We buy for a group of public heating and power utilities, through a framework tender. Our crews weld steel pipe in plant rooms and trenches, and we need an orbital TIG welding head that clamps onto the pipe and carries the torch round the joint.

1. It welds carbon and stainless pipe of 38 to 130 mm outside diameter. Both ends of the pipe are usually fixed. No carbon steel may touch the pipe.
2. The torch makes a full turn plus 15 degrees of overlap, at 50 to 200 mm/min on every diameter, with the pipe level or upright.
3. The torch carries 200 A and takes cold wire of 1.0 mm at up to 1.6 m/min. It weaves over 30 mm and can be set 40 degrees to either side along the pipe.
4. Arc length is kept on pipe that is up to 3 mm out of round or off centre. Our power source controls by arc voltage.
5. One welder in gloves puts it on and takes it off without tools. The next pipe of the same size needs no new setting. It must not creep round the pipe.
6. At most 12 kg without cables, and 500 mm along the pipe with the torch upright.
7. It connects to our cabinets: 24 V for the drives, a 10 kV arc starter, coolant at 3 bar, and 1/8 inch hoses and a power cable with M5 x 0.5 nuts. The hose pack is 26 mm thick.
8. The torch takes 2.4 mm electrodes in 13N23 collets. Wear parts must be open to more than one supplier.
9. If power fails, the torch stays where it is.
10. We expect 120 heads a year. This is a premium tool: reliability comes before price.
11. The maker should be an established machine builder with sheet-metal, machining, gear-cutting, grinding, plastics and assembly shops, and outside suppliers for castings, mouldings, forgings, heat treatment, plating and electronics.

**Design reasoning**

**What the pipe asks**

Fixed ends mean that the head goes on from the side. At 200 mm/min, 38 mm pipe needs 1.7 rpm; at 50 mm/min, 130 mm pipe needs 0.12 rpm. With a 2 mm arc the electrode's tip works between radii of 21 and 67 mm.

For turning I take 4.6 kg of rotating parts with their centre at most 80 mm off the axis (3.6 N m) and 30 N of hose drag at 139 mm (4.2 N m), so about 8 N m. The clamp must resist that and the head's own imbalance, estimated at 6 N m.

**An open ring, and its gap**

A hinged ring would have two joints in track and teeth, and would need room to swing open. I choose a horseshoe with a 148 mm mouth, which leaves 9 mm beside the largest pipe.

Flush with the throat, the steel ring could brush the pipe as the head goes on. It therefore stands back behind the aluminium housing and faceplate, by 1.5 mm at its bore and 2.5 mm at both ends.

The price is a 79 degree gap in the ring gear. One pinion would lose the ring on every turn, so two stand 85 degrees apart, each driven through two idlers from one input gear. Both mesh for about 6 degrees as one takes over from the other. Eleven grooved rollers guide the ring: three on fixed pins centre it, and eight on eccentric pins take up play. Two plain rollers inside the rim carry it while the gap passes the lower ones.

The ring is 42CrMo4, used as tempered, because hardening would spring an open ring. It is turned, cut open and stress-relieved before track and teeth are finished. The small gears are hobbed from 16MnCr5 and hardened.

**Turning torque against grip**

The gear motor gives 3 N m at 22 rpm. The train is 10 to 1, so the rotor gets 2.2 rpm and, with a tenth lost, 27 N m at 1 A. At the highest driver setting, 0.9 A, one pinion carries 24 N m / 0.12 m = 200 N, light work for module 1 teeth 7 mm wide. A 2 mm brass pin in the coupling shears at about 8.5 N m, three times the highest driver setting, and guards the train against a driver fault or a shock.

Each jaw presses with 1 kN. At a friction of 0.3 on 38 mm pipe that gives 2 x 1,000 x 0.3 x 0.019 = 11 N m, which the wedging of the vee raises to about 15. The driver is therefore limited by pipe size: 0.33 A, or 9 N m, on the smallest pipe. With the head's own 6 N m, that uses up the whole grip.

**Clamping in gloves**

The jaws hang 100 mm below their pivots, and a crossed link makes both arms swing equally. The closing force acts on a tail 34 mm above one pivot, so it must be 2 x 1,000 x 100 / 34 = 5.9 kN. A hand wheel on an M8 thread would need about 9.4 N m for that, or 630 N at the rim of a 30 mm wheel. It would also take seven turns for each pipe.

So the wheel only sets the diameter, and a toggle lever makes the force. The knee stops 0.8 mm past centre. Opening it swings each arm 15 degrees and moves the toes of the jaws out by about 32 mm, so the wheel's setting stays.

One jaw shape can't centre the whole range. One pair serves 38 to 76 mm and a second pair 76 to 130 mm. Both are hardened 420 stainless, which keeps carbon steel off the clamped pipe. Arms, links and toggle pins are 42CrMo4, and the toggle turns in PTFE-lined bushes.

**Following the surface**

A swinging torch arm is simpler than a slide, but a 100 mm arm would turn the torch by 27 degrees over the 46 mm between the smallest and largest pipe radius. A straight slide keeps the angle. Its 71 mm of travel puts the tip at radii of 2.5 to 73.5 mm.

A 0.12 N m stepper drives a Tr8 x 2 screw through equal gears. At 30 % efficiency that is 2π x 0.12 x 0.3 / 0.002 = 113 N; I rate it at 80 N, against about 20 N of weight. The screw locks itself.

The weave reverses all the time, so it gets a ball screw on the motor's own shaft, a 9 mm rail and 40 mm of travel. Its rating is 150 N, against about 50 N needed.

**Wire close to the arc**

Pushing wire from the cabinet through a hose that winds round the pipe would make the feed uneven. The feeder therefore sits on the rotor. At 30 rpm, with the wire 9.8 mm from the roller's axis, it feeds 1.85 m/min and pulls 0.45 / 0.0098 = 46 N. A phenolic bush, acetal guides and a ceramic bearing keep weld current out of it.

**Ten kilovolts at the torch**

The brass torch body is water-cooled and sits on a phenolic holder, which keeps live brass at least 11 mm from the steel arm. The holder turns 45 degrees each way about an axis that crosses the electrode, so both directions lift the tip alike. One screw locks it. A 100 kΩ resistor at the torch limits the starter's pulse in the arc-voltage lead to 0.1 A, and a potted filter follows on the rotor.

**Making 120 a year**

Casting tools would hardly pay at this volume, and every bearing seat would still be machined. Housing, faceplate, clamp base and slide bodies are milled from 6061 for low mass. The sheet covers are laser-cut, and the motor guard is also bent. Motors, rails, screws, bearings and torch spares are bought in standard sizes.

**Hoses that wind up**

Six 8 mm posts, 140 mm long, carry the hose pack as it winds. A pull of 50 N at a post's end bends its 7.5 mm seat with 7 N m, or 170 MPa. That is close to the yield of soft stainless, so the posts are tempered 420. A mesh grip and a 2 mm steel rope take the pack's pull into the rotor, and a slack loop leads on to the torch. The control cable runs under a curved cover and splits to the two slides, the feeder and the arc-voltage filter.

**Building and servicing**

The fixed and inner rollers go in first, then the ring, then the eccentric rollers, which are set for play. Gears, cover and rear feet follow, then clamp, orbit motor, and the faceplate with its height slide and feeder. The weave box and the torch are built aside and screwed on last. The torch comes off with its lock screw; the jaws change with two screws each.

**Check against the brief**

1. Pipe range and side entry: met, with a jaw change at 76 mm, which needs a key. Stainless contact: met once clamped. While the head goes on, the ring stays clear too: a straight pipe bears on the aluminium housing and faceplate to either side of it, even with the rotor a degree out of line, which takes 1.6 mm of the 2.5 mm at the ring's ends. The open clamp doesn't: on 130 mm pipe the left arm's crank and the cross links, all 42CrMo4, meet the pipe 3 to 4 mm before the housing does. Missed there, until they are stainless or guarded.
2. Overlap: met, 20 degrees. Top speed: the gearing allows 263 mm/min on 38 mm pipe, but the torque margin there is thin, so to be tested. Steady running at 0.12 rpm, and work on upright pipe: to be tested.
3. 200 A: to be tested for heat. Wire: met, 1.85 m/min. Weave: met, 40 mm. Torch angle: met, 45 degrees, but past 30 degrees the electrode must be set 5 mm further out, or the cup's rim stands lower than its tip.
4. Arc length: the slide has 6.5 mm to spare on the largest pipe and 18.5 mm on the smallest, or about 12 mm there with the torch fully tilted; control to be tested.
5. Clamping without tools: met by geometry; hand force, estimated at 150 N, to be tested. No new setting: not shown, since the toggle has no spring in its line of force, and the pipe's diameter tolerance changes the grip. By how much must be worked out, and a spring added if it is too much. Creep: missed on 38 mm pipe, where 9 + 6 = 15 N m takes all the grip and leaves no reserve. The driver's limits on 60, 76 and 90 mm take 21 of 22, 26 of 27 and 30 of about 32 N m, so they must come down toward the 8 N m needed; to be tested on every size.
6. Mass: met, 10.9 kg. Length: met, 429 mm with the weave fully forward.
7. Connections: met. Coolant tightness and arc-starter insulation: to be tested.
8. Electrode and collet: met. Gas lens, cup and back cap are bought spares. The insulating ring, wire nozzle, wire guides, feed roller and jaws are our own parts, which would tie the buyer to one maker. Their drawings therefore go to the buyer with the first heads, with the right to have the parts made elsewhere: met.
9. Power failure: the height screw holds. The orbit relies on gearhead friction and the weave on motor detent, so both are to be tested.
10. Volume suits the processes. Price: not costed. Reliability: the life of gears, rollers and toggle has yet to be worked out and tested.
11. The listed shops and suppliers cover our own parts, except the two wound springs, which need a spring maker.

The weakest point is 38 mm pipe: 9 N m of drive against about 8 needed, with no spare grip. There the jaws must press with more than 1 kN, which also lets the driver's limit rise; how much more has to be worked out, since the toggle's load and the hand force grow with it. The head also needs room, since its lever stands 254 mm above the pipe's axis when shut, and reaches about 268 mm as it swings open. Set down on the housing alone, it would tip back at about 7 degrees, since its centre of mass lies an estimated 20 mm in front of the housing's back face and 175 mm up. A foot turned from 20 mm aluminium bar therefore reaches 80 mm back from each lower end of the housing, which raises that to about 30 degrees. The torch should sag about 0.13 mm under its load, an estimate still to be tested.

The model below still lacks the stronger clamping, the lower driver limits and the stainless or guarded crank and links, and can't be released without them.

design.py (build123d, millimetres) builds the pieces and their assembly, and ends with product, the parts list, where each made piece names the folder of its shop programs. Its other words: bodies: what moves as one, the first standing still; joins: how the copies of a body hold; joints: a tree, each at 0 in the pose drawn; stops: copies that meet at the end of a range; loops: pins that close a linkage; couples: gears, screws, belts and cables; springs: their two ends; cables: drawn only; order: each copy with the way it comes from, and how far; show: about six seconds of the product at work; beside: lies by the product; yearly: how many are made in a year; spec: the ratings, loads, sizes and flows of such a product; drives: what moves each axis; tools: tool points with their payload; tolerances: datums, sizes and fits that matter, by piece. Part 1 of 4:

FILE: design.py
"""Open-arc orbital TIG welding head for pipe of 38 to 130 mm, with arc-height slide, weave slide and cold-wire feeder.

x runs to the right, y along the pipe away from the torch, z up. Angles on the horseshoe count clockwise from the top.
"""
import math
from functools import cache

from build123d import *


UP, DOWN, FRONT, BACK, LEFT, RIGHT = (0, 0, 1), (0, 0, -1), (0, -1, 0), (0, 1, 0), (-1, 0, 0), (1, 0, 0)
SUNK, STANDING, CUT = (Align.CENTER, Align.CENTER, Align.MAX), (Align.CENTER, Align.CENTER, Align.MIN), Mode.SUBTRACT


def sin(angle):
    return math.sin(math.radians(angle))


def cos(angle):
    return math.cos(math.radians(angle))


def polar(radius, angle, centre=(0, 0)):
    return centre[0] + radius * sin(angle), centre[1] + radius * cos(angle)


def leaning(angle):
    """A direction across the pipe, counted from the right toward the top."""
    return cos(angle), 0, sin(angle)


def both_sides(*points):
    return [(side * p[0], *p[1:]) for p in points for side in (-1, 1)]


def on_face(y, points):
    return [(x, y, z) for x, z in points]


def stepped(start, *steps, lead=0.4):
    """The outline (diameter, z) of a shaft from its steps (diameter, length), chamfered at both ends."""
    points, z = [], start
    for d, length in steps:
        points += [(d, z), (d, z + length)]
        z += length
    first, last = steps[0][0], steps[-1][0]
    return [(first - 2 * lead, start), (first, start + lead), *points[1:-1], (last, z - lead), (last - 2 * lead, z)]


# ---- Threads and fits ----
PITCH = {2: 0.4, 2.5: 0.45, 3: 0.5, 4: 0.7, 5: 0.8, 6: 1, 8: 1.25}
CLEARANCE = {2: 2.4, 2.5: 2.9, 3: 3.4, 4: 4.5, 5: 5.5, 6: 6.6}
COUNTERBORE = {3: 6, 4: 7.5, 5: 9.5}
PRESS, SLIP, RUN = -0.02, 0.02, 0.03  # reamed holes for dowel pins, off the pin's size
LEAD = 0.3  # lead-in chamfer of seats and reamed holes

# ---- Horseshoe: origin on the pipe axis, in the rotor's front face ----
ROTOR_R, HOUSING_R, THROAT_R, MOUTH = 150, 148, 85, 148
ROTOR_TIP_R, HOUSING_TIP_R = 13, 10
HUMP_TOP, HUMP_ANGLE = 187, 57  # the hump's flanks touch the horseshoe at this angle
FACEPLATE_T = 8
COVER_Y, SPLIT_Y, GEAR_FLOOR_Y, FLOOR_Y, BACK_Y = 9, 16, 25, 34, 40
COVER_R, COVER_ANGLE = 119.5, 53
CHANNEL_R, INNER_WALL_Y = (88, 122.5), 15
AXIS_Z = math.sqrt((HOUSING_R - HOUSING_TIP_R) ** 2 - (MOUTH / 2 + HOUSING_TIP_R) ** 2) + HOUSING_TIP_R  # it stands on its tips
REAR_FOOT, REAR_FOOT_SEAT = (2 * HOUSING_TIP_R, 80), 8  # diameter and length, and the floor under its screw's head
REAR_FEET_AT = both_sides((MOUTH / 2 + HOUSING_TIP_R, HOUSING_TIP_R - AXIS_Z))  # in line with the rounded tips
COVER_SCREWS = both_sides((21.5, 180), (59.5, 169.5), polar(143, 49.5))
COVER_DOWELS = both_sides((74, 146))
HANDLE_W, HANDLE_H, HANDLE_FOOT, HANDLE_BAR, HANDLE_T, HANDLE_Y = 106, 31, 15, 6, 14, 30
HANDLE_SHOULDER, HANDLE_GRIP, HANDLE_SEAT = 12.5, 61, 7
HANDLE_SCREWS = both_sides(((HANDLE_W - HANDLE_FOOT) / 2, 0, 0))

# ---- Orbit gears: module 1, 10 to 1, two branches whose pinions span the ring's gap
MODULE, BACKLASH, GEAR_W, GEAR_Y = 1, 0.08, 8, 20.5
RING_TEETH, PINION_TEETH, SMALL_IDLER_TEETH, LARGE_IDLER_TEETH, INPUT_TEETH = 240, 24, 32, 54, 24
PINION_AT = polar((RING_TEETH + PINION_TEETH) * MODULE / 2, 42.5)
SMALL_IDLER_AT = polar((PINION_TEETH + SMALL_IDLER_TEETH) * MODULE / 2, -37, PINION_AT)
LARGE_IDLER_AT = polar((SMALL_IDLER_TEETH + LARGE_IDLER_TEETH) * MODULE / 2, -53.5, SMALL_IDLER_AT)
INPUT_AT = (0, LARGE_IDLER_AT[1] + math.sqrt(((LARGE_IDLER_TEETH + INPUT_TEETH) * MODULE / 2) ** 2 - LARGE_IDLER_AT[0] ** 2))
BRANCH = [(PINION_AT, PINION_TEETH), (SMALL_IDLER_AT, SMALL_IDLER_TEETH), (LARGE_IDLER_AT, LARGE_IDLER_TEETH)]
GEARS = [*((p, teeth) for centre, teeth in BRANCH for p in both_sides(centre)), (INPUT_AT, INPUT_TEETH)]
GEAR_AXES = [centre for centre, _ in GEARS]
JOURNAL_D, GEAR_SEAT_D, BEARING_W, SEAT_RELIEF_D = 8, 16.01, 5, 13  # bearing 688 slips into an H7 seat
COLLAR, JOURNAL_GRIP, END_FLOAT = (10, 0.5), 0.008, 0.15  # it is pressed onto an m5 journal, and floats in the cover
SHAFT_FLAT, INPUT_TAIL, INPUT_TAIL_D, INPUT_FLAT_L = 3, 34, JOURNAL_D - 0.02, 15

# ---- Ring and its rollers
RING_FLANGE_Y, RING_TEETH_Y, RING_BACK_Y, TRACK_Y, RING_ROOT_R = 14, (17, 24), 33.5, 30, 0.8
RING_FRONT_R, RING_RIM_R, TRACK_R, TRACK_LAND = 118, (106, 114.5), 118, 0.5  # TRACK_R: where the vee's flanks would meet
RING_BORE_R, RING_MOUTH = THROAT_R + 1.5, MOUTH + 5  # set back behind the aluminium, so that the steel can't brush the pipe; the ends lie between two teeth
ROLLER_D, ROLLER_ROOT_D, ROLLER_W, ROLLER_BORE, ROLLER_PLAY = 20, 15, 8, 6, 0.03
ROLLER_R = TRACK_R + ROLLER_ROOT_D / 2 + ROLLER_PLAY
DATUM_ANGLES, SET_ANGLES = [0, -24, 24], [-56, 56, -82, 82, -108, 108, -135, 135]  # fixed rollers centre the ring; eccentric ones take up its play
ROLLER_ANGLES = DATUM_ANGLES + SET_ANGLES
INNER_ROLLER_D, INNER_ANGLES = 16, [-40, 40]  # these run in the rim's bore, and carry the ring while its gap passes the lower rollers
INNER_ROLLERS_AT = [polar(RING_RIM_R[0] - INNER_ROLLER_D / 2 - ROLLER_PLAY, a) for a in INNER_ANGLES]
OUTER_RAMP, INNER_RAMP = (7, 136), (-6, 130)  # lead-ins of 0.3 at the ring's ends: the shift of their centre, and the angle at which they begin
ECCENTRIC, PIN_SHANK, PIN_THREAD, PIN_SOCKET = 0.4, (5, 13.5), (-13.3, -5), (3.05, 2.5)
ROLLER_PIN_OUTLINE = [(ROLLER_BORE - 0.01, 0.2), *stepped(0.2, (ROLLER_BORE - 0.01, ROLLER_W - 0.2), (7.5, 4), lead=0.3)[2:]]
# Each eccentric shank stands beside its roller's axis, so that turning the pin sets the play.
ROLLER_HOLES = [*(polar(ROLLER_R, a) for a in DATUM_ANGLES), *(polar(ECCENTRIC, a + 90, polar(ROLLER_R, a)) for a in SET_ANGLES), *INNER_ROLLERS_AT]
HOME_AT = polar(110, 52)  # a hole in the ring stands before the switch when the mouths are in line
FACE_SCREWS = [polar(92, a) for a in (0, -58, 58, -113, 113)]
FACE_DOWELS = [polar(110, a) for a in (-31, 58)]
DOWEL_SLOT = (4.5, 3 + SLIP, 4.5)  # length, width and depth; the second dowel only clocks the faceplate, so that this can't strain the ring

# ---- Orbit motor: origin on its axis
MOTOR_Y, MOTOR_PCD, MOTOR_PILOT = 93, 28, 22
MOTOR_SCREWS = [polar(MOTOR_PCD / 2, a) for a in (45, 135, 225, 315)]
NECK_L, NECK_D, NECK_FOOT, NECK_FLANGE, NECK_BORE = MOTOR_Y - BACK_Y, 22, 8, 9, 16
NECK_EARS, NECK_EAR_R, NECK_PASSAGE, NECK_PILOT = both_sides((14, 24), (27.5, 0)), 6, 9, (MOTOR_PILOT + 0.05, 3)
SLEEVE_D, SLEEVE_WALL, SLEEVE_L, SPIGOT = 45, 2.5, 157, (39.7, 7)
SLEEVE_Y = MOTOR_Y - SPIGOT[1]
SLEEVE_LEAD_HOLE = (5, 128)
NECK_OUTLINE = stepped(-3, (SEAT_RELIEF_D - 0.03, 3), (68, NECK_FOOT), (NECK_D, NECK_L - NECK_FOOT - NECK_FLANGE), (SLEEVE_D, NECK_FLANGE - SPIGOT[1]), SPIGOT)
CAP_OUTLINE = stepped(-SPIGOT[1], SPIGOT, (SLEEVE_D, 4), lead=0.6)
SOCKET_THREAD = (16, 1.5)  # M16 x 1.5 of the M12 panel socket
HUB_Y, COUPLING_Y, COUPLING_D, COUPLING_SPIGOT = 49.3, 64.1, 15, (11.5, 8.5)
HUB_OUTLINE, COUPLING_OUTLINE = stepped(0, (COUPLING_D, COUPLING_Y - HUB_Y - 0.1), COUPLING_SPIGOT), stepped(0, (COUPLING_D, 23.7))
COUPLING_RECESS = (COUPLING_SPIGOT[0] + 0.05, COUPLING_SPIGOT[1] + 0.1)
SHEAR_PIN, SHEAR_PIN_Y = (2, 14), 68.2  # it lies between the shaft ends, and shears at about 8.5 N m, three times the driver's limit
COUPLING_BORE = (JOURNAL_D + SLIP, SHAFT_FLAT + SLIP)
HUB_SCREWS_Y, COUPLING_SCREWS_Y, COUPLING_SCREW = (53, 60), (77, 84), (4, 4)  # two set screws clamp each half onto its shaft's flat
BOARD_D, BOARD_T, BOARD_HOLES, STANDOFF_L = 37, 1.6, both_sides((13.5, 0)), 12
BOARD_MOTOR_AT, BOARD_SWITCH_AT = (0, -11), (6, 9)  # the middles of its two headers

# ---- Clamp: two arms, a crossed link, and a toggle between an adjustable eye rod and the right arm's tail
CLAMP_Y, ARM_T, CLAMP_GAP, CLAMP_COVER_T, LINK_T, LEVER_T = 71, 14, 14.4, 8, 3, 8
BASE_FACE_Y, CLAMP_COVER_Y = CLAMP_Y - CLAMP_GAP / 2, CLAMP_Y + CLAMP_GAP / 2
PIVOT, CRANK, TAIL = (17, 100), (11, -8.5), (6, 34)  # the left arm's crank and the right arm's tail, each from its pivot
PIVOT_D, PIVOT_DEPTH, PIN_D, BUSH_D, FORK_W, TONGUE_Z = 8, 13, 6, 8, LEVER_T + 0.2, 24
CROSS_LINK_L = 2 * math.hypot(PIVOT[0] - CRANK[0], CRANK[1])
CROSS_LINK_ANGLE = math.degrees(math.atan2(-CRANK[1], PIVOT[0] - CRANK[0]))
CRANK_PINS = [(CRANK[0] - PIVOT[0], PIVOT[1] + CRANK[1]), (PIVOT[0] - CRANK[0], PIVOT[1] - CRANK[1])]
CRANK_PINS_OPEN = [(-13, 86.7), (3.1, 100)]  # with the arms 38 degrees out, which is 2 more than the open lever gives on the largest pipe
BUSH_SEAT_D, BUSH_WALL, BUSH_GRIP = BUSH_D + 0.01, 0.99, 0.02  # a wrapped bush takes its bore from its H7 seat
PIN_JOURNAL_D, PIN_END_D = PIN_D - RUN, 5  # the pins in the bushes are ground, and pressed in by their ends
TOGGLE_GAP = LEVER_T + 0.1
TOGGLE_PIN_OUTLINE = stepped(-TOGGLE_GAP / 2 - LINK_T, (PIN_END_D, LINK_T), (PIN_JOURNAL_D, TOGGLE_GAP), (PIN_END_D, LINK_T), lead=0.3)
LEVER_CRANK, TOGGLE_L, OVER_CENTRE, KNEE_R, LEVER_OPEN = 20, 44, 0.8, 7, 72  # the knee folds so far, and each arm opens by 15 degrees
STOP_PIN_D, STOP_PIN_AT = 4, (9.5, 50)  # radius and angle from the knee; it runs in a notch of the lever
TAIL_AT = (PIVOT[0] + TAIL[0], PIVOT[1] + TAIL[1])
ROD_Z = TAIL_AT[1]
KNEE_AT = (TAIL_AT[0] - TOGGLE_L, ROD_Z + OVER_CENTRE)
EYE_AT = (KNEE_AT[0] - LEVER_CRANK, ROD_Z)
ROD_TRAVEL = (-12.5, 6.5)  # from 132 mm pipe in the large jaws to 35 mm in the small ones, which leaves travel for play and preload
EYE_D, EYE_NOSE, FORK_FLOOR, EYE_SHOULDER, ROD_TAP = 18, 7, 9, 12.5, (4, 8.5)
CLAMP_TOP, CLAMP_BOTTOM, CLAMP_HALF, CLAMP_COVER_TOP = 143, 86, 94, 112
ROD_L = EYE_AT[0] + ROD_TRAVEL[1] + CLAMP_HALF
ROD_OUTLINE = [(EYE_D - 2, -EYE_NOSE), (EYE_D, 1 - EYE_NOSE), (EYE_D, EYE_SHOULDER - 1), (EYE_D - 2, EYE_SHOULDER), (8, EYE_SHOULDER), (8, ROD_L - 0.8), (6.4, ROD_L)]
WHEEL_D, WHEEL_W, WHEEL_THREAD, WHEEL_X, WHEEL_SLOT = 30, 12, 8, -76.5, 12.2
WHEEL_OUTLINE = stepped(0, (WHEEL_D, WHEEL_W), lead=1)
CLAMP_SCREWS, CLAMP_DOWELS = both_sides((76, 103), (55, 130)), both_sides((22, 134))
CLAMP_COVER_SCREWS, CLAMP_COVER_DOWELS, COVER_PIN_POSITION = both_sides((88, 92), (88, 106)), both_sides((88, 99)), 0.03
SPRING_PIN, SPRING_PIN_L, SPRING_Y, SPRING_NECKS = (3.5, 18.5), 20, 83.5, (4, 2.8)  # the hooks lie in the necks of the lever pin and the spring pin
LEVER_PIN_OUTLINE = stepped(-ARM_T / 2, (PIN_END_D, (ARM_T - FORK_W) / 2), (PIN_JOURNAL_D, FORK_W), (PIN_D, SPRING_Y - CLAMP_Y - FORK_W / 2 - 1), (SPRING_NECKS[0], 2), (PIN_D, 2), lead=0.5)
PAD_AT, PAD_TILT, PAD_T, JAW_SCREWS, JAW_DOWEL, JAW_L = (-26.8, -112), 5, 10, (14, -13), -4, 60  # the jaw's seat, from the left pivot
# A jaw's face: lip, both ends of its root, and toe, along the seat and out from it; then the radii between them.
# The flanks centre every pipe within 0.8 mm, and meet it at 30 degrees or more, so that a dry pipe slides into the vee
JAW_FACE = [(29.8, 20.1), (19.9, 11.6), (0.3, 10), (-12.2, 19.4)], (30, 13, 60)  # 38 to 76 mm
LARGE_JAW_FACE = [(39, 17.3), (28.8, 12.2), (-24.3, 22.9), (-34.7, 37.7)], (30, 36, 100)  # 76 to 130 mm
JAW_BACK, LARGE_JAW_BACK = [(-23.5, 15.7), (-25, 13), (-21.5, 5)], [(-37.5, 35), (-35, 27), (-23.5, 5)]  # from the toe to the seat
# Pitch, and the share of it that stays as a land. Hardened, the teeth grip with a friction of 0.3: 15, 22, 27 and 47 N m on pipe of 38, 60, 76 and 130 mm
SERRATION = (1, 0.2)
LARGE_JAWS_AT = [(130, 215), (142, 295)]

# ---- Posts, cable cover and cable block on the rotor ----
POST_R, POST_ANGLES, POST_D, POST_L = 139, [-140.5, -93.5, -47, 47, 93.5, 140.5], 8, 140
POSTS = [polar(POST_R, a) for a in POST_ANGLES]
POST_TAP, POST_SEAT_D, POST_GRIP = (3, 6.5), 7.5, 0.015  # the seat is pressed right through the faceplate
POST_OUTLINE = stepped(-FACEPLATE_T, (POST_SEAT_D + POST_GRIP, FACEPLATE_T), (POST_D, POST_L), lead=0.5)
TAB_T, TAB_R, TAB_OFFSET = 1, (6.5, 8.5), 4.8
DUCT_R, DUCT_ANGLES, DUCT_H, DUCT_T = (120, 147), (-25, 70), 9, 2
# Cable ways in the face, at both ends of the cover: the radius and angles of the round one, the middle and size of the square one, and their depth.
LEFT_WAY, RIGHT_WAY, WAY_W, WAY_DEPTH = (132, (-42.5, -26)), (134.5, 74, 27), 11, 2
DUCT_SCREW_R, DUCT_SPACER_ANGLE, DUCT_GRIP_ANGLE = (123.5, 142), 21, 64
DUCT_SPACERS = [polar(r, a) for a in (-DUCT_SPACER_ANGLE, DUCT_SPACER_ANGLE) for r in DUCT_SCREW_R]
DUCT_GRIP_SCREWS = [polar(r, DUCT_GRIP_ANGLE) for r in DUCT_SCREW_R]
TRUNK_D, TRUNK_R, LINER_D, LINER_R = 8, 130.6, 3, 137.3
GRIP_L, GRIP_SLOT, GRIP_RELIEF = 22, (7.4, 6.2), (8.4, 7.4, 5)  # the slot is 9 % smaller than the cable; two reliefs (diameter, depth, place) leave three ribs
ROPE_D, ROPE_R, ROPE_SLOT = 2, 137.5, (3, 2.5)  # the hose pack's strain rope
BLUE_AT, BLUE_TURN, BLUE_SIZE, BLUE_SCREW_DROP, BLUE_CHAMFER = (-28, 103), 6, (28, 22, 20), 4.5, 0.5
FILTER_SIZE, FILTER_AT, FILTER_LEDGE, FILTER_LEADS, FILTER_PAD_Y = (24.4, 11.4), (0, -10), 14, both_sides((10.4, 0)), 3  # the arc-voltage filter lies in the block

# ---- Arc-height slide: origin on the lead screw, in the top of the foot ----
LIFT_AT, LIFT_RANGE = (-97, -29, -36), (-15, 56)
RAIL_X, RAIL_Z, RAIL_HOLES_Z, BLOCK_Z = -10, (1, 119), (29, 69, 109), 42  # miniature rail 15
BLOCK_SCREWS = [(RAIL_X + x, BLOCK_Z + z) for x in (-12.5, 12.5) for z in (-10, 10)]
FACE_Y = -LIFT_AT[1]  # the rotor's face, seen from this origin
STOP_SIZE = (16, 10, 7)
STOP_Z = RAIL_Z[1] + STOP_SIZE[2] / 2
FOOT_X, FOOT_FRONT, FOOT_T, MOTOR_PLATE_T = (-32, 8), -25.4, 17.5, 9
SLIDE_MODULE, SLIDE_TEETH, SLIDE_GEAR_L, SLIDE_GEAR_W = 0.8, 18, 11, 4.5
LIFT_MOTOR_X = -SLIDE_MODULE * SLIDE_TEETH
SLIDE_GEAR_OUTLINE = stepped(0, (6.8, 0.5), (12, 5), (SLIDE_MODULE * (SLIDE_TEETH + 2), SLIDE_GEAR_W), (6.8, 1), lead=0.2)
SLIDE_SEAT_D, SLIDE_GEAR_BORE = 10.99, 5 + SLIP  # bearing 685 in an N7 seat
LIFT_MOTOR_SCREWS = [(LIFT_MOTOR_X + x, y) for x in (-13, 13) for y in (-13, 13)]  # NEMA 14 face
FOOT_DOWELS = [(LIFT_MOTOR_X, y) for y in (-14.5, 14.5)]
FOOT_SCREWS, FOOT_LEAD_HOLE = [(-27, -8.5), (1, -8.5)], (-21, 25)
CARRIAGE_X, CARRIAGE_Y, CARRIAGE_TOP, HEEL_X = (-25.5, 7), (6.5, 13), 70, -9
NUT_Z, NUT_SEAT, SCREW_WAY_D, COLUMN_Y, NUT_SCREWS = 22, (10.4, 7.5), 9, -12, [(0, -8), (0, 8)]
FINGER_Z, FINGER_END, FINGER_BRACE = (45.5, CARRIAGE_TOP), -62, [(-24, 45.5), (COLUMN_Y, 37)]
KEY_WAY, HEAD_ROOM, KEY_WAY_X = 6.2, 9, -0.8  # ways for the driver and the heads of the two right block screws
FINGER_SCREWS = [(y, 62.5) for y in (-32, -44, -56)]
GUARD_X, GUARD_Y, GUARD_Z, GUARD_T = (-33.5, 10), (-27, 27), (-54, -8.5), 1.5
GUARD_MIDDLE = sum(GUARD_X) / 2
GUARD_SCREWS = [(-7.5, -13), (-20.5, -13)]
SADDLE_Z, SADDLE_PITCH, SADDLE_SIZE, SADDLE_GAP, SADDLE_EAR, SOCKET_D = (-37.5, -48), 20, (27, 9.5, 2.2), 0.2, 4, 9.5
FLAT_SWITCH, SWITCH_POCKET = (8, 16, 4.7), 1.2  # the steel body of the rail's block passes 0.5 over it, and trips it 2 before the upper stop
LIFT_SWITCH_AT, SWITCH_SCREW_Z = (-22, 105), -3

# ---- Wire feeder: origin on the roller's axis, in the gear motor's face
FEED_AT = (-123.5, -38, 23)  # the wire comes from the rotor's rim, and runs down through it
FEED_PLATE_T, FEED_Y, FEED_Z, FEED_RIB = 4, (-16.4, 38), (-57.5, 12), (-10.4, 27)
FEED_MOTOR_HOLES = [(-9, 6.5), (-9, -19.5), (9, -19.5), (9, 6.5)]
FEED_BODY_SCREWS = [(-6.6, 1.5), (-6.6, -42)]
FEED_ROLLER_D, FEED_ROLLER_W, WIRE_X, WIRE_Y = 20, 5, -9.6, 9.8
FEED_GROOVE = (0.5, 1, 40)  # root, depth and angle of the vee; 1.0 mm wire stands 0.3 proud
FEED_SHAFT_BORE, WIRE_BORE, LINER_TAP, FEED_LEAD_AT = (6.06, 2.53), 1.3, (4, 8), (-2, -16)  # each liner ends in an M4 nipple
FEED_LEAD_HOLE, SCREENED_D = 5, 3.5
# The wire touches only plastic guides, a roller on a phenolic bush and a ceramic bearing, so no weld current can leave it here.
FEED_ROLLER_BORE, FEED_BUSH = (12, 5), (11.9, 4.95)  # diameter and flat
PRESSURE_Y, PRESSURE_PIVOT, PRESSURE_TAIL_Z, PRESSURE_SCREW_X, PRESSURE_T = 15.05, (17, -8.5), -52.5, -7.4, 2.8
GUIDE_LUG_Z, GUIDE_LUG_W, GUIDE_THREAD, WIRE_FUNNEL = (8, 15), 6.4, (4, -7, -1.2), 2.4  # to each side of the nip; the guides' funnels end 6.5 from it
WIRE_GUIDE_OUTLINE = stepped(-8.5, (3, 1.5), (GUIDE_THREAD[0], 7), (6.5, 11.5), lead=0.2)
FEED_COVER_SCREWS, FEED_COVER_LUG = [(-0.5, -63), (20.5, -63), (2.2, 7.5)], (6, -12.2)

# ---- Weave slide: origin on the ball screw, in the front of the motor flange ----
WEAVE_AT, WEAVE_RANGE = (-68, -50, 31), (-8, 32)
BOX_X, BOX_Z, BOX_L, BOX_ROOM, BOX_FLOOR, BOX_WALL_X = (-23, 14), (-21.5, 16.5), 94, 85, -18.5, -18.2
BOX_FLANGE, BOX_FLANGE_T, BOX_PAD_X, BOX_PAD_Y, BOX_NOTCH = 21.5, 8, -27, -42, (-12, -16, -11)
BOX_LIP_X, BOX_LIP_TOP, BOX_LIP_NOTCH_X = 10.6, -9.5, 12.5  # a lip along the open side stiffens the floor
BOX_RELIEF = (8.9, 2.6 - BOX_ROOM)  # room for the corner of the rail's block
WEAVE_MOTOR_SCREWS = [(-15.5, -15.5), (15.5, -15.5), (15.5, 15.5)]  # NEMA 17 face
END_PLATE_X, END_PLATE_Z, END_PLATE_T = (-12, 14), (-17, 16.5), 2
END_SCREWS = [(x, z) for x in (-9, 10.5) for z in (-12.75, 12.75)]
LID_T, LID_SCREWS = 3, [(-17, -88.5), (4, -88.5)]
WEAVE_RAIL_Y, WEAVE_RAIL_HOLES = (-82.5, -2.5), (-72.5, -52.5, -32.5, -12.5)  # miniature rail 9
CARRIER_Y, CARRIER_SCREWS = -62.5, [(x, y) for x in (-7.5, 7.5) for y in (-5, 5)]
CARRIER_Z, CARRIER_END, NUT_BOSS_Y, NUT_BOSS_TOP = (-8.5, -5), 30.5, (12, 24), 12.5
BALL_NUT, NUT_FLANGE, BALL_NUT_SCREWS = (14, 12), (27, 18, 4), both_sides((10.5, 0))
ARM_FACE_X, ARM_PAD_X, ARM_SCREWS, SHIELD_T = 15.5, 11, [(y, z) for y in (-4, 10) for z in (-4.5, 9)], 1
WEAVE_SWITCH_AT, WEAVE_SWITCH_X = (-49, 0), -NUT_FLANGE[0] / 2 - 0.4  # it senses the steel carrier

# ---- Torch: origin on the electrode, in the underside of the brass body ----
TORCH_AT, TILT_RANGE = (0, -128, 59.5), 45
TORCH_D, TORCH_H, TORCH_NECK, TORCH_BOSS = 26.5, 9, (13, 15), (13, -8)
GAS_ROOM_TOP, SEAL_BORE = 5.7, (9.9, 3)
BACK_CAP_THREAD, LENS_THREAD = (8, 1), (10, 1)  # M8 x 1 and M10 x 1 of the torch spares
TORCH_FACE_X, TORCH_FACE_W = 13.5, 23
TORCH_LUG, TORCH_SCREWS = (-8, 23, 5), [(-4, 19), (9, 19)]
JACKET_R, JACKET_ANGLE, JACKET_TOP, JACKET_LID, SOLDER_GAP = 9, 48, 7, (23, 1.5), 0.06
TUBE_D, TUBE_BORE, TUBE_SEAT_X, TUBES = 5, 2, 8, [(y, 5) for y in (-7.5, 0, 7.5)]  # coolant in, argon, coolant out with the current
TUBE_SHANK, TUBE_THREAD = 12, (5, 0.5, 8)  # M5 x 0.5 of the hoses' and the power cable's nuts
TUBE_OUTLINE = stepped(0, (TUBE_D, TUBE_SHANK + TUBE_THREAD[2]), lead=0.3)
FERRULE_D, FITTING_L, HOSE_D, SLEEVE_GRIP = 6.5, 22, 5.5, 0.2
TAG_T, TAG_L, TAG_SLOPE = 0.6, 14, 55
RESISTOR_D, RESISTOR_X, RESISTOR_AT, TAG_TAIL_X = 9, (-8, 23), (9.5, -0.5), 18  # from the tag's eye; its sleeve lies behind the torch body
INSULATOR_D, INSULATOR_H, INSULATOR_BORE = 26, 8, TORCH_BOSS[0] + 0.1
INSULATOR_SKIRT = (20.9, 5.8)  # it reaches into the cup, so that a spark has 15 mm to go from the gas lens to any other metal
INSULATOR_OUTLINE = stepped(-INSULATOR_SKIRT[1], INSULATOR_SKIRT, (INSULATOR_D, INSULATOR_H), lead=0.3)
# The holder's cheek keeps the arm 11 mm from live brass, for the arc starter's 10 kV
HOLDER_X, HOLDER_BACK, HOLDER_ROOM_R, HOLDER_ARM_Z = (-25, 13, 27.5), TORCH_LUG[1], 14, (-5, -1)
# The pivot's axis crosses the electrode, so either tilt lifts the tip alike, by 10 mm at most. Past 30 degrees the electrode is set 5 mm further out, to stand below the cup's rim.
TILT_AT, CHEEK_R, TRUNNION, TILT_TAP = (0, -9), 9, (7, 3.5), (4, 9.8)
TILT_PIN, TILT_PIN_R, TILT_GROOVE = (2, 8), 6.5, (2.3, 2.3)  # a pin of the arm runs in a groove of the cheek
TILT_PIN_AT = polar(TILT_PIN_R, 90, TILT_AT)
ARM_FOOT_T, ARM_FOOT_Y, ARM_FOOT_Z, ARM_SLOPE = 3, (7.5, 29.5), (-36.5, -14), 30
ARM_Y, ARM_LEG_T, ARM_NOSE_R, TILT_SINK = (15, 22), 6.5, (8.5, 7), (9.5, 2.5)  # the nose's radii lie above and below the pivot; a driver passes under the leg
ARM_FOOT_X = WEAVE_AT[0] + ARM_FACE_X + SHIELD_T - TORCH_AT[0]
ARM_FOOT_SCREWS = [(WEAVE_AT[1] + CARRIER_Y + y - TORCH_AT[1], WEAVE_AT[2] + z - TORCH_AT[2]) for y, z in ARM_SCREWS]
GUIDE_AT, GUIDE_SPACER_T, GUIDE_LINK, GUIDE_DROP, GUIDE_BOSS_R = (23, -7), 3.5, (7, 8), 26.5, 5
GUIDE_TOP, GUIDE_SEAT_Y = HOLDER_ARM_Z[0] - GUIDE_SPACER_T, GUIDE_AT[1] + GUIDE_LINK[1] / 2
GUIDE_RIB, GUIDE_SCREWS_Z, SPACER_PEG = (8.5, -27), (-12.5, -23.5), (4, 2.3)  # the back and foot of the holder's rib, to which the link is screwed
STUD_OUTLINE, STUD_TAP, STUD_SLOT_Z = stepped(0.3 - GUIDE_LINK[1] / 2, (4.95, GUIDE_LINK[1] - 0.3), (9, 4.5), lead=0.3), (3, 4), -GUIDE_AT[1]
NOZZLE_D, NOZZLE_WALL, NOZZLE_R, NOZZLE_SLOPE, NOZZLE_ARC, NOZZLE_LEGS = 3, 0.8, 60, 34, (-8, 11), (2, 4)  # slope in the stud, and the arc to each side of it

ELECTRODE_D, ELECTRODE_Z, LENS_D, LENS_RIM_Z, LENS_END = 2.4, (-42, 103), 21, -14, -22.5
COLLET_Z = (GAS_ROOM_TOP - 25.4, GAS_ROOM_TOP)  # collet 13N23
CUP_D, CUP_STEP_Z, CUP_END = (26, 20.3), (-24, -28), -35.5
SEALS_Z, BACK_CAP_TOP, TORCH_SLEEVE_X = (13.9, 18), 107.5, (13.6, 26, 44, 68)  # the lower O-ring is squeezed 20 % in the neck
BACK_CAP_BORE = 3.5  # it takes electrodes of up to 3.2 mm

# ---- Hose pack: origin on the pipe axis ----
PACK_D, PACK_TIES = 26, [((121, -123, 59.5), -32), ((153, -120, 33), -47)]  # each tie's place, and the pack's slope there
PACK_LOOP_AT, PACK_LOOP_SLOPE, PACK_LOOP_R, PACK_LOOP_ANGLE, PACK_LOOP_LEAN = (190, -120, -20), -58, 80, 135, 30  # the service loop
STOCKING_L, STOCKING_GRIP, STOCKING_EYE = 50, 1, (PACK_D / 2 + 5.2, 0, 6)
CABLE_TIE_BUNDLE = PACK_D  # diameter of the bundle that it is drawn round
CABLE_TIE_W = 2.5  # strap width
CABLE_TIE_T = 1  # strap thickness
CABLE_TIE_HEAD_L = 5  # head length, along the strap
CABLE_TIE_HEAD_W = 4.7  # width over all, across the head or its screw eye
CABLE_TIE_HEAD_H = 3.6  # head height, outward from the bundle
CABLE_TIE_HOLE = 0  # screw hole in the eye, 0 without one
CABLE_TIE_EYE_T = 0  # thickness of the eye, 0 without one

# ---- Springs: wire, outside diameter, coils, free and fitted length
SPRING_FROM, SPRING_TO = on_face(SPRING_Y, [EYE_AT, (PIVOT[0] + SPRING_PIN[0], PIVOT[1] + SPRING_PIN[1])])
CLAMP_SPRING = (1.4, 9, 26, 50.4, round(math.dist(SPRING_FROM, SPRING_TO) + sum(SPRING_NECKS) / 2, 1))  # inside its hooks; it pulls with 39 to 76 N
PRESSURE_SPRING = (0.7, 5.2, 7, 16.5, 12)

# ---- Bought parts ----
CAP_HEAD = {3: (5.5, 2.5), 4: (7, 3), 5: (8.5, 4)}  # diameter and key, ISO 4762
PAN_HEAD = {2: (4, 1.6), 2.5: (5, 2.1), 3: (5.6, 2.4)}  # ISO 7045
WASHER = {3: (3.2, 7, 0.5), 4: (4.3, 9, 0.8)}  # ISO 7089
LOCKNUT = {3: (5.5, 2.4, 5.2, 4), 5: (8, 4.7, 7.5, 6.2)}  # across flats, height of the hexagon, collar, height; ISO 10511
BEARINGS = {688: (8, 10.6, 16, 5), 685: (5, 6.9, 11, 5), 623: (3, 5.2, 10, 4)}  # bore, inner ring, outside, width
RAIL_15 = dict(width=15, height=10, sink=4.5, gap=4, top=16, block=(42, 32), holes=(20, 25), deep=4)
RAIL_9 = dict(width=9, height=6.5, sink=3.5, gap=2, top=10, block=(29, 20), holes=(10, 15), deep=3)
NEMA_14 = dict(side=35, length=28, pitch=26, deep=4, corner=3.5, bore=5)
NEMA_17 = dict(side=42.3, length=34, pitch=31, deep=4.5, corner=4.5, bore=8)
LEAD_SCREW_TOP, SCREW_LEAD, SWITCH_L, SOCKET_L, PLUG_L, BOOT_L = 86, 2, 25, 23, 22, 11


# ================================================================ Features
def at(point, way=UP, across=None):
    """A place whose z axis points along way."""
    across = across or (BACK if abs(way[0]) > 0.9 else RIGHT)
    return Plane(origin=point, z_dir=way, x_dir=Vector(across) - Vector(way) * Vector(way).dot(Vector(across))).location


def section(y):
    """The sketch plane across the pipe at y; it is extruded toward the front."""
    return Plane.XZ.offset(-y)


def block(xs, ys, zs, mode=Mode.ADD):
    with Locations((xs[0], ys[0], zs[0])):
        Box(xs[1] - xs[0], ys[1] - ys[0], zs[1] - zs[0], align=(Align.MIN,) * 3, mode=mode)


def outline(*corners):
    """A flat shape through corners (x, y), or (x, y, radius) where they are rounded."""
    points = [c[:2] for c in corners]
    area = sum(a[0] * b[1] - a[1] * b[0] for a, b in zip(points, points[1:] + points[:1]))
    with BuildSketch() as shape:
        Polygon(*(points if area > 0 else points[::-1]), align=None)
        for x, y, radius in (c for c in corners if len(c) > 2):
            fillet(shape.vertices().sort_by_distance((x, y, 0))[0], radius)
    return shape.sketch


def wedge(start, end, reach=400):
    return outline((0, 0), *(polar(reach, start + (end - start) * k / 4) for k in range(5)))


def turned(outside, bore=0, inside=None):
    """Revolves an outline (diameter, z) about z, round a plain bore or an inner outline."""
    inside = inside or [(bore, outside[0][1]), (bore, outside[-1][1])]
    revolve(Plane.XZ * outline(*((d / 2, z) for d, z in [*outside, *inside[::-1]])), Axis.Z)


def holes(points, way, d, depth, lead=0.0):
    """Holes from a face that looks along way."""
    with Locations(*(at(p, way) for p in points)):
        Cylinder(d / 2, depth, align=SUNK, mode=CUT)
        if lead:
            Cone(d / 2, d / 2 + lead, lead, align=SUNK, mode=CUT)


def tap_drill(m, pitch=None):
    return round(m - (pitch or PITCH[m]), 1 if m > 3 else 2)


def tapped(points, way, m, depth):
    """Blind threads, drilled three pitches deeper."""
    holes(points, way, m, depth)
    holes(points, way, tap_drill(m), depth + 3 * PITCH[m])


def counterbored(points, way, m, depth, sink):
    holes(points, way, CLEARANCE[m], depth)
    holes(points, way, COUNTERBORE[m], sink)


def countersunk(points, way, m, depth):
    """For ISO 10642 heads."""
    holes(points, way, CLEARANCE[m], depth, lead=(2.24 * m - CLEARANCE[m]) / 2)


def gear_outline(teeth, module, first=0, last=None):
    """Involute teeth of 20 degrees, one of them on +x; first to last gives part of a ring."""
    pitch_r = teeth * module / 2
    base_r, tip_r, root_r = pitch_r * cos(20), pitch_r + module, pitch_r - 1.25 * module

    def involute(r):
        angle = math.acos(min(base_r / r, 1))
        return math.tan(angle) - angle

    def point(tooth, r, side):
        half = (math.pi / 2 - BACKLASH / 2) / teeth + involute(pitch_r) - involute(r)
        angle = 2 * math.pi * tooth / teeth + side * half
        return r * math.cos(angle), r * math.sin(angle)

    start_r, edges = max(base_r, root_r), []
    numbers = range(first, teeth if last is None else last + 1)
    for k in numbers:
        for side in (-1, 1):
            edges.append(Edge.make_three_point_arc(*(point(k, r, side) for r in (start_r, pitch_r, tip_r))))
            if start_r > root_r:
                edges.append(Edge.make_line(point(k, root_r, side), point(k, start_r, side)))
        edges.append(Edge.make_line(point(k, tip_r, -1), point(k, tip_r, 1)))
        edges.append(Edge.make_line(point(k, root_r, 1), (0, 0) if k == last else point(k + 1, root_r, -1)))
    if last is not None:
        edges.append(Edge.make_line((0, 0), point(first, root_r, -1)))
    face = Face(Wire(edges))
    return face if face.normal_at().Z > 0 else -face


def flatted(d, flat):
    """A D-shaped shaft section with its flat toward +x."""
    with BuildSketch() as shape:
        Circle(d / 2)
        split(bisect_by=Plane.YZ.offset(flat), keep=Keep.BOTTOM)
    return shape.sketch


def horseshoe(radius, tip_r, hump=False):
    with BuildSketch() as shape:
        Circle(radius)
        if hump:
            foot, top = polar(radius, HUMP_ANGLE), (radius - HUMP_TOP * cos(HUMP_ANGLE)) / sin(HUMP_ANGLE)
            add(outline((0, 0), foot, (top, HUMP_TOP, 2), (-top, HUMP_TOP, 2), (-foot[0], foot[1])))
        Circle(THROAT_R, mode=CUT)
        Rectangle(MOUTH, 2 * radius, align=(Align.CENTER, Align.MAX), mode=CUT)
        fillet(shape.vertices().group_by(Axis.Y)[0], tip_r)
    return shape.sketch


def ramp_radius(radius, ramp):
    """The radius about the ramp's shifted centre that meets this one where the ramp begins."""
    shift, angle = ramp
    return math.dist((0, shift), polar(radius, angle))


# ================================================================ Housing and orbit drive
def make_housing():
    with BuildPart() as housing:
        extrude(section(BACK_Y) * horseshoe(HOUSING_R, HOUSING_TIP_R, hump=True), BACK_Y - COVER_Y)
        extrude(section(SPLIT_Y) * wedge(-COVER_ANGLE - 0.1, COVER_ANGLE + 0.1), SPLIT_Y, mode=CUT)
        (inner, outer), wall = CHANNEL_R, INNER_WALL_Y  # ring channel
        revolve(outline((0, 0), (outer, 0), (outer, FLOOR_Y), (inner, FLOOR_Y), (inner, wall), (0, wall)), Axis.Y, mode=CUT)
        with BuildSketch(section(FLOOR_Y)):  # roller pockets
            with Locations(*(polar(ROLLER_R, a) for a in DATUM_ANGLES)):
                Circle(ROLLER_D / 2 + 1)
            for side in (-1, 1):
                SlotArc(Edge.make_three_point_arc(*(polar(128.5, side * a) for a in (56, 90, 134))), 29)
        extrude(amount=FLOOR_Y, mode=CUT)
        with BuildSketch(section(GEAR_FLOOR_Y)):  # gear room
            add(outline((0, 0), *(GEAR_AXES[k] for k in (1, 3, 5, 6, 4, 2, 0))))
            Circle(CHANNEL_R[1] - 2, mode=CUT)
            for centre, teeth in GEARS:
                with Locations(centre):
                    Circle((teeth + 2) * MODULE / 2 + 0.7)
        extrude(amount=GEAR_FLOOR_Y, mode=CUT)
        holes(on_face(GEAR_FLOOR_Y, GEAR_AXES), FRONT, GEAR_SEAT_D, BEARING_W, LEAD)
        holes(on_face(GEAR_FLOOR_Y, GEAR_AXES), FRONT, SEAT_RELIEF_D, BEARING_W + 0.7)
        holes(on_face(BACK_Y, [INPUT_AT]), BACK, SEAT_RELIEF_D, BACK_Y - GEAR_FLOOR_Y, LEAD)
        holes(on_face(FLOOR_Y, ROLLER_HOLES), FRONT, PIN_SHANK[0] + SLIP, BACK_Y - FLOOR_Y, LEAD)
        tapped(on_face(SPLIT_Y, COVER_SCREWS), FRONT, 4, 8.5)
        holes(on_face(SPLIT_Y, COVER_DOWELS), FRONT, 4 + PRESS, 7, LEAD)
        tapped(on_face(BACK_Y, [*CLAMP_SCREWS, *REAR_FEET_AT, *((x, INPUT_AT[1] + z) for x, z in NECK_EARS)]), BACK, 5, 9)
        holes(on_face(BACK_Y, CLAMP_DOWELS), BACK, 4 + PRESS, 8, LEAD)
        holes(on_face(BACK_Y, [HOME_AT]), BACK, 5, BACK_Y - FLOOR_Y)  # M5 x 0.5 for the home switch
        tapped([(x, HANDLE_Y, HUMP_TOP) for x, _, _ in HANDLE_SCREWS], UP, 5, 10)
    return housing.part


def make_gear_cover():
    with BuildPart() as cover:
        with BuildSketch(section(SPLIT_Y)):
            add(horseshoe(HOUSING_R, HOUSING_TIP_R, hump=True))
            add(wedge(-COVER_ANGLE, COVER_ANGLE), mode=Mode.INTERSECT)
            Circle(COVER_R, mode=CUT)
        extrude(amount=SPLIT_Y - COVER_Y)
        holes(on_face(SPLIT_Y, GEAR_AXES), BACK, GEAR_SEAT_D, BEARING_W + END_FLOAT, LEAD)
        holes(on_face(SPLIT_Y, GEAR_AXES), BACK, SEAT_RELIEF_D, BEARING_W + 0.6)
        holes(on_face(SPLIT_Y, COVER_DOWELS), BACK, 4 + SLIP, 4, LEAD)
        counterbored(on_face(COVER_Y, COVER_SCREWS), FRONT, 4, SPLIT_Y - COVER_Y, 4.2)
    return cover.part


def make_handle():
    outer, inner, grip = HANDLE_W / 2, HANDLE_W / 2 - HANDLE_FOOT, HANDLE_GRIP / 2
    half = [(grip, HANDLE_H, 2), (outer, HANDLE_SHOULDER, 1.5), (outer, 0), (inner, 0), (inner, HANDLE_SHOULDER, 4.5), (grip - 3, HANDLE_H - HANDLE_BAR, 4.5)]
    with BuildPart() as handle:
        extrude(section(HANDLE_T / 2) * outline(*half, *((-c[0], *c[1:]) for c in half[::-1])), HANDLE_T)
        counterbored([(x, 0, HANDLE_H) for x, _, _ in HANDLE_SCREWS], UP, 5, HANDLE_H, HANDLE_H - HANDLE_SEAT)
    return handle.part


@cache
def make_rear_foot():
    """Round and in line with the housing's tip, so that it stands level however it is turned; z points to the back."""
    length = REAR_FOOT[1]
    with BuildPart() as foot:
        turned(stepped(0, REAR_FOOT, lead=0.8))
        counterbored([(0, 0, length)], UP, 5, length, length - REAR_FOOT_SEAT)
    return foot.part


def gear_blank(teeth, tail=0.0):
    """The turned outline of a gear with its journals; z points to the front."""
    start, journal = -GEAR_W / 2 - COLLAR[1] - BEARING_W - tail, (JOURNAL_D + JOURNAL_GRIP, BEARING_W)
    return stepped(start, *[(INPUT_TAIL_D, tail)] * bool(tail), journal, COLLAR, ((teeth + 2) * MODULE, GEAR_W), COLLAR, journal)


def gear(teeth, tail=0.0):
    with BuildPart() as wheel:
        turned([(min(d, COLLAR[0] + 1), z) for d, z in gear_blank(teeth, tail)])
        extrude(gear_outline(teeth, MODULE), GEAR_W / 2, both=True)
        if tail:
            end = gear_blank(teeth, tail)[0][1]
            block((SHAFT_FLAT, JOURNAL_D), (-JOURNAL_D, JOURNAL_D), (end, end + INPUT_FLAT_L), CUT)
    return wheel.part


@cache
def make_pinion():
    return gear(PINION_TEETH)


@cache
def make_small_idler():
    return gear(SMALL_IDLER_TEETH)


@cache
def make_large_idler():
    return gear(LARGE_IDLER_TEETH)


def make_input_gear():
    return gear(INPUT_TEETH, INPUT_TAIL)


def meshed(centre, teeth, phase, other, other_teeth):
    """The angle at which the other gear's first tooth must stand."""
    line = math.degrees(math.atan2(other[1] - centre[1], other[0] - centre[0]))
    return (line + 180 + 180 / other_teeth + (line - phase) * teeth / other_teeth) % (360 / other_teeth)


def gear_phases():
    """Both branches are timed from the ring, so that a returning tooth enters either pinion cleanly."""
    phases = []
    for k, (centre, teeth) in enumerate(GEARS):
        phases.append(meshed((0, 0), RING_TEETH, 0, centre, teeth) if k < 2 else meshed(*GEARS[k - 2], phases[k - 2], centre, teeth))
    return [*phases[:-1], phases[-1] + 90]  # six teeth on, the input gear's flat looks up


def ring_blank():
    """Outer and inner outline of the closed ring; z points to the front, from the rotor's face."""
    rim, tip, flank = 2 * RING_RIM_R[1], 2 * (TRACK_R - TRACK_LAND), TRACK_R - RING_RIM_R[1]
    teeth = (RING_TEETH + 2) * MODULE
    outside = [(rim, TRACK_Y + flank), (tip, TRACK_Y + TRACK_LAND), (tip, TRACK_Y - TRACK_LAND), (rim, TRACK_Y - flank), (rim, RING_TEETH_Y[1]),
               (teeth, RING_TEETH_Y[1]), (teeth, RING_TEETH_Y[0]), (2 * RING_FRONT_R, RING_TEETH_Y[0]), (2 * RING_FRONT_R, FACEPLATE_T)]
    inside = [(2 * RING_RIM_R[0], RING_BACK_Y), (2 * RING_RIM_R[0], RING_FLANGE_Y), (2 * RING_BORE_R, RING_FLANGE_Y), (2 * RING_BORE_R, FACEPLATE_T)]
    return [(d, -y) for d, y in outside], [(d, -y) for d, y in inside]


def ring_ramp():
    """The outline (diameter, z) that eases the ends of the track and the last teeth, about its shifted centre."""
    more = ramp_radius(TRACK_R, OUTER_RAMP) - TRACK_R
    return [(round(d + 2 * more, 2), z) for d, z in ring_blank()[0][:7]]

def make_ring_gear():
    """It is opened and stress-relieved before it is hobbed, pinned and ground, and stays as tempered (30 HRC), since hardening would spring it."""
    outside, inside = ring_blank()
    with BuildPart() as ring:
        turned([(min(d, 2 * RING_FRONT_R - 1) if z < -RING_TEETH_Y[0] or d > 2 * RING_FRONT_R else d, z) for d, z in outside], inside=inside)
        fillet([ring.edges().filter_by(GeomType.CIRCLE).sort_by_distance((0, r, -y))[0] for r, y in zip(RING_RIM_R, (RING_FLANGE_Y, RING_TEETH_Y[1]))], RING_ROOT_R)
        with BuildSketch(Plane.XY.offset(-RING_TEETH_Y[1])):
            add(gear_outline(RING_TEETH, MODULE, -37, 157))
            Circle(RING_RIM_R[1] - 2, mode=CUT)
        extrude(amount=RING_TEETH_Y[1] - RING_TEETH_Y[0])
        block((-RING_MOUTH / 2, RING_MOUTH / 2), (-ROTOR_R, 0), (-BACK_Y, 0), CUT)
        ramp = [(d / 2, z) for d, z in ring_ramp()]
        revolve(section(OUTER_RAMP[0]) * outline(*ramp, (ROTOR_R, ramp[-1][1]), (ROTOR_R, ramp[0][1])), Axis((0, OUTER_RAMP[0], 0), UP), mode=CUT)
        holes([(0, INNER_RAMP[0], -RING_BACK_Y)], DOWN, 2 * ramp_radius(RING_RIM_R[0], INNER_RAMP), ROLLER_W)
        holes([(*p, -FACEPLATE_T) for p in FACE_SCREWS], UP, 4, RING_FLANGE_Y - FACEPLATE_T)
        holes([(*p, -FACEPLATE_T) for p in FACE_DOWELS], UP, 3 + PRESS, 6, LEAD)
        holes([(*HOME_AT, -FACEPLATE_T)], UP, 4.2, RING_BACK_Y - FACEPLATE_T)
    return ring.part


def roller_pin(eccentric):
    with BuildPart() as pin:
        turned(ROLLER_PIN_OUTLINE)
        with Locations((eccentric, 0, ROLLER_PIN_OUTLINE[0][1])):
            Cylinder(PIN_SHANK[0] / 2, PIN_SHANK[1], align=SUNK)
        chamfer(pin.edges().group_by(Axis.Z)[0], 0.5)
        with BuildSketch(Plane.XY.offset(ROLLER_PIN_OUTLINE[-1][1])):
            RegularPolygon(PIN_SOCKET[0] / 2, 6, major_radius=False)
        extrude(amount=-PIN_SOCKET[1], mode=CUT)
        holes([(0, 0, ROLLER_PIN_OUTLINE[-1][1])], UP, 3, PIN_SOCKET[1] + 0.5)
    return pin.part


@cache
def make_roller_pin():
    return roller_pin(ECCENTRIC)


@cache
def make_datum_pin():
    return roller_pin(0)


def neck_key_way():
    """Where the hub's set screws point, in the neck's frame."""
    angle = gear_phases()[-1]
    return -cos(angle), sin(angle), 0


def make_motor_neck():
    """z runs from the housing's back to the motor's face; +y is up."""
    with BuildSketch() as foot:
        add(outline(*(NECK_EARS[k] for k in (0, 2, 3, 1))))
        offset(amount=NECK_EAR_R)
        Circle(NECK_D / 2)
    with BuildPart() as neck:
        turned(NECK_OUTLINE, bore=NECK_PASSAGE)
        with BuildSketch():
            Circle(NECK_OUTLINE[3][0])
            add(foot.sketch, mode=CUT)
        extrude(amount=NECK_FOOT, mode=CUT)
        holes([(0, 0, NECK_L)], UP, NECK_BORE, NECK_L - NECK_FOOT)
        holes([(0, 0, NECK_L)], UP, *NECK_PILOT, LEAD)
        holes([(*p, 0) for p in NECK_EARS], DOWN, CLEARANCE[5], NECK_FOOT)
        holes([(*p, NECK_L) for p in MOTOR_SCREWS], UP, CLEARANCE[3], NECK_FLANGE)
        holes([(*p, 0) for p in MOTOR_SCREWS[::3]], DOWN, 5, NECK_FOOT)  # for the key
        holes([Vector(neck_key_way()) * NECK_D / 2 + Vector(0, 0, y - BACK_Y) for y in HUB_SCREWS_Y], neck_key_way(), CLEARANCE[4], NECK_D / 2)
        for way in (LEFT, RIGHT):
            tapped([(way[0] * SPIGOT[0] / 2, 0, NECK_L - SPIGOT[1] / 2)], way, 3, 5)
    return neck.part


def make_motor_sleeve():
    with BuildPart() as sleeve:
        turned([(SLEEVE_D, 0), (SLEEVE_D, SLEEVE_L)], bore=SLEEVE_D - 2 * SLEEVE_WALL)
        holes([(SLEEVE_D / 2, 0, SPIGOT[1] / 2)], RIGHT, CLEARANCE[3], SLEEVE_D)
        holes([(0, SLEEVE_D / 2, SLEEVE_L - SPIGOT[1] / 2)], BACK, CLEARANCE[3], SLEEVE_D)
        holes([(SLEEVE_D / 2, 0, SLEEVE_LEAD_HOLE[1])], RIGHT, SLEEVE_LEAD_HOLE[0], SLEEVE_D / 2)
    return sleeve.part


def make_sleeve_cap():
    with BuildPart() as cap:
        turned(CAP_OUTLINE, bore=SOCKET_THREAD[0])
        tapped([(*p, -SPIGOT[1]) for p in BOARD_HOLES], DOWN, 2.5, 7)
        for way in (FRONT, BACK):
            tapped([(0, way[1] * SPIGOT[0] / 2, -SPIGOT[1] / 2)], way, 3, 5)
    return cap.part


def make_overload_coupling():
    """The half on the motor's shaft; only the shear pin joins it to the hub."""
    with BuildPart() as coupling:
        turned(COUPLING_OUTLINE)
        extrude(flatted(*COUPLING_BORE), COUPLING_OUTLINE[-1][1], mode=CUT)
        holes([(0, 0, 0)], DOWN, *COUPLING_RECESS, LEAD)
        holes([(0, COUPLING_D / 2, SHEAR_PIN_Y - COUPLING_Y)], BACK, SHEAR_PIN[0] + PRESS, COUPLING_D)
        holes([(COUPLING_D / 2, 0, y - COUPLING_Y) for y in COUPLING_SCREWS_Y], RIGHT, COUPLING_SCREW[0], COUPLING_D / 2)
    return coupling.part


def make_coupling_hub():
    """The half on the input gear."""
    with BuildPart() as hub:
        turned(HUB_OUTLINE)
        extrude(flatted(*COUPLING_BORE), HUB_OUTLINE[-1][1], mode=CUT)
        holes([(0, COUPLING_D / 2, SHEAR_PIN_Y - HUB_Y)], BACK, SHEAR_PIN[0] + PRESS, COUPLING_D)
        holes([(COUPLING_D / 2, 0, y - HUB_Y) for y in HUB_SCREWS_Y], RIGHT, COUPLING_SCREW[0], COUPLING_D / 2)
    return hub.part


def make_junction_board():
    with BuildPart() as board:
        Cylinder(BOARD_D / 2, BOARD_T, align=STANDING)
        holes([(*p, BOARD_T) for p in BOARD_HOLES], UP, 2.7, BOARD_T)
    return board.part


# ================================================================ Clamp
def link_recess():
    """Room for a cross link over its whole swing."""
    with BuildSketch() as room:
        with Locations(Location((0, PIVOT[1]), 52) * Pos(-2.7, 0.3)):
            SlotCenterToCenter(CROSS_LINK_L + 10, 15.4)
        SlotCenterPoint((Vector(CRANK_PINS_OPEN[0]) + Vector(CRANK_PINS_OPEN[1])) / 2, CRANK_PINS_OPEN[1], 14.4)
    return room.sketch


def clamp_outline(top, corner):
    return outline((-CLAMP_HALF, CLAMP_BOTTOM, 4), (CLAMP_HALF, CLAMP_BOTTOM, 4), (CLAMP_HALF, top, corner), (-CLAMP_HALF, top, corner))


def make_clamp_base():
    """Origin on the pipe axis."""
    walls, wall_x, post_x = (BASE_FACE_Y, CLAMP_COVER_Y), WHEEL_X - WHEEL_SLOT / 2, EYE_AT[0] - EYE_SHOULDER + ROD_TRAVEL[0]
    with BuildPart() as base:
        extrude(section(CLAMP_COVER_Y) * clamp_outline(CLAMP_TOP, 5), CLAMP_COVER_Y - BACK_Y)
        block((wall_x, -wall_x), walls, (CLAMP_BOTTOM, CLAMP_TOP), CUT)
        block((0, CLAMP_HALF), walls, (CLAMP_COVER_TOP, CLAMP_TOP), CUT)
        block((WHEEL_X, post_x), walls, (ROD_Z - EYE_D / 2, CLAMP_TOP))  # the rod's first guide
        extrude(section(BASE_FACE_Y) * link_recess(), LINK_T + 0.2, mode=CUT)
        with BuildSketch(section(CLAMP_COVER_Y)):
            with Locations((WHEEL_X, ROD_Z)):
                SlotCenterToCenter(WHEEL_D, WHEEL_SLOT, rotation=90)
        extrude(amount=CLAMP_GAP / 2 + WHEEL_D / 2 + 0.5, mode=CUT)
        holes(on_face(BACK_Y, ROLLER_HOLES[:3]), FRONT, 12, 8.5)  # room for the rollers' locknuts
        holes(on_face(BASE_FACE_Y, both_sides(PIVOT)), BACK, PIVOT_D + PRESS, PIVOT_DEPTH, LEAD)
        holes(on_face(BACK_Y, CLAMP_DOWELS), FRONT, 4 + SLIP, 6, LEAD)
        counterbored(on_face(BASE_FACE_Y, CLAMP_SCREWS), BACK, 5, BASE_FACE_Y - BACK_Y, 6.8)
        tapped(on_face(CLAMP_COVER_Y, CLAMP_COVER_SCREWS), BACK, 5, 9)
        holes(on_face(CLAMP_COVER_Y, CLAMP_COVER_DOWELS), BACK, 4 + PRESS, 7, LEAD)
        holes([(-CLAMP_HALF, CLAMP_Y, ROD_Z)], LEFT, 8.1, CLAMP_HALF + post_x)
    return base.part


def make_clamp_cover():
    """Carries the rear ends of the pivots; origin on the pipe axis."""
    with BuildPart() as cover:
        extrude(section(CLAMP_COVER_Y + CLAMP_COVER_T) * clamp_outline(CLAMP_COVER_TOP, 2), CLAMP_COVER_T)
        extrude(section(CLAMP_COVER_Y + LINK_T + 0.2) * link_recess(), LINK_T + 0.2, mode=CUT)
        holes(on_face(CLAMP_COVER_Y, both_sides(PIVOT)), FRONT, PIVOT_D + SLIP, CLAMP_COVER_T, LEAD)
        holes(on_face(CLAMP_COVER_Y, CLAMP_COVER_DOWELS), FRONT, 4 + SLIP, CLAMP_COVER_T, LEAD)
        holes(on_face(CLAMP_COVER_Y, CLAMP_COVER_SCREWS), FRONT, CLEARANCE[5], CLAMP_COVER_T)
    return cover.part


def on_pad(along, out=0.0, side=1):
    """A point along the jaw's seat and out from it, from the arm's pivot; side is 1 on the left arm."""
    return side * (PAD_AT[0] + out * cos(PAD_TILT) - along * sin(PAD_TILT)), PAD_AT[1] + out * sin(PAD_TILT) + along * cos(PAD_TILT)


def pad_way(side=1):
    return -side * cos(PAD_TILT), 0, -sin(PAD_TILT)
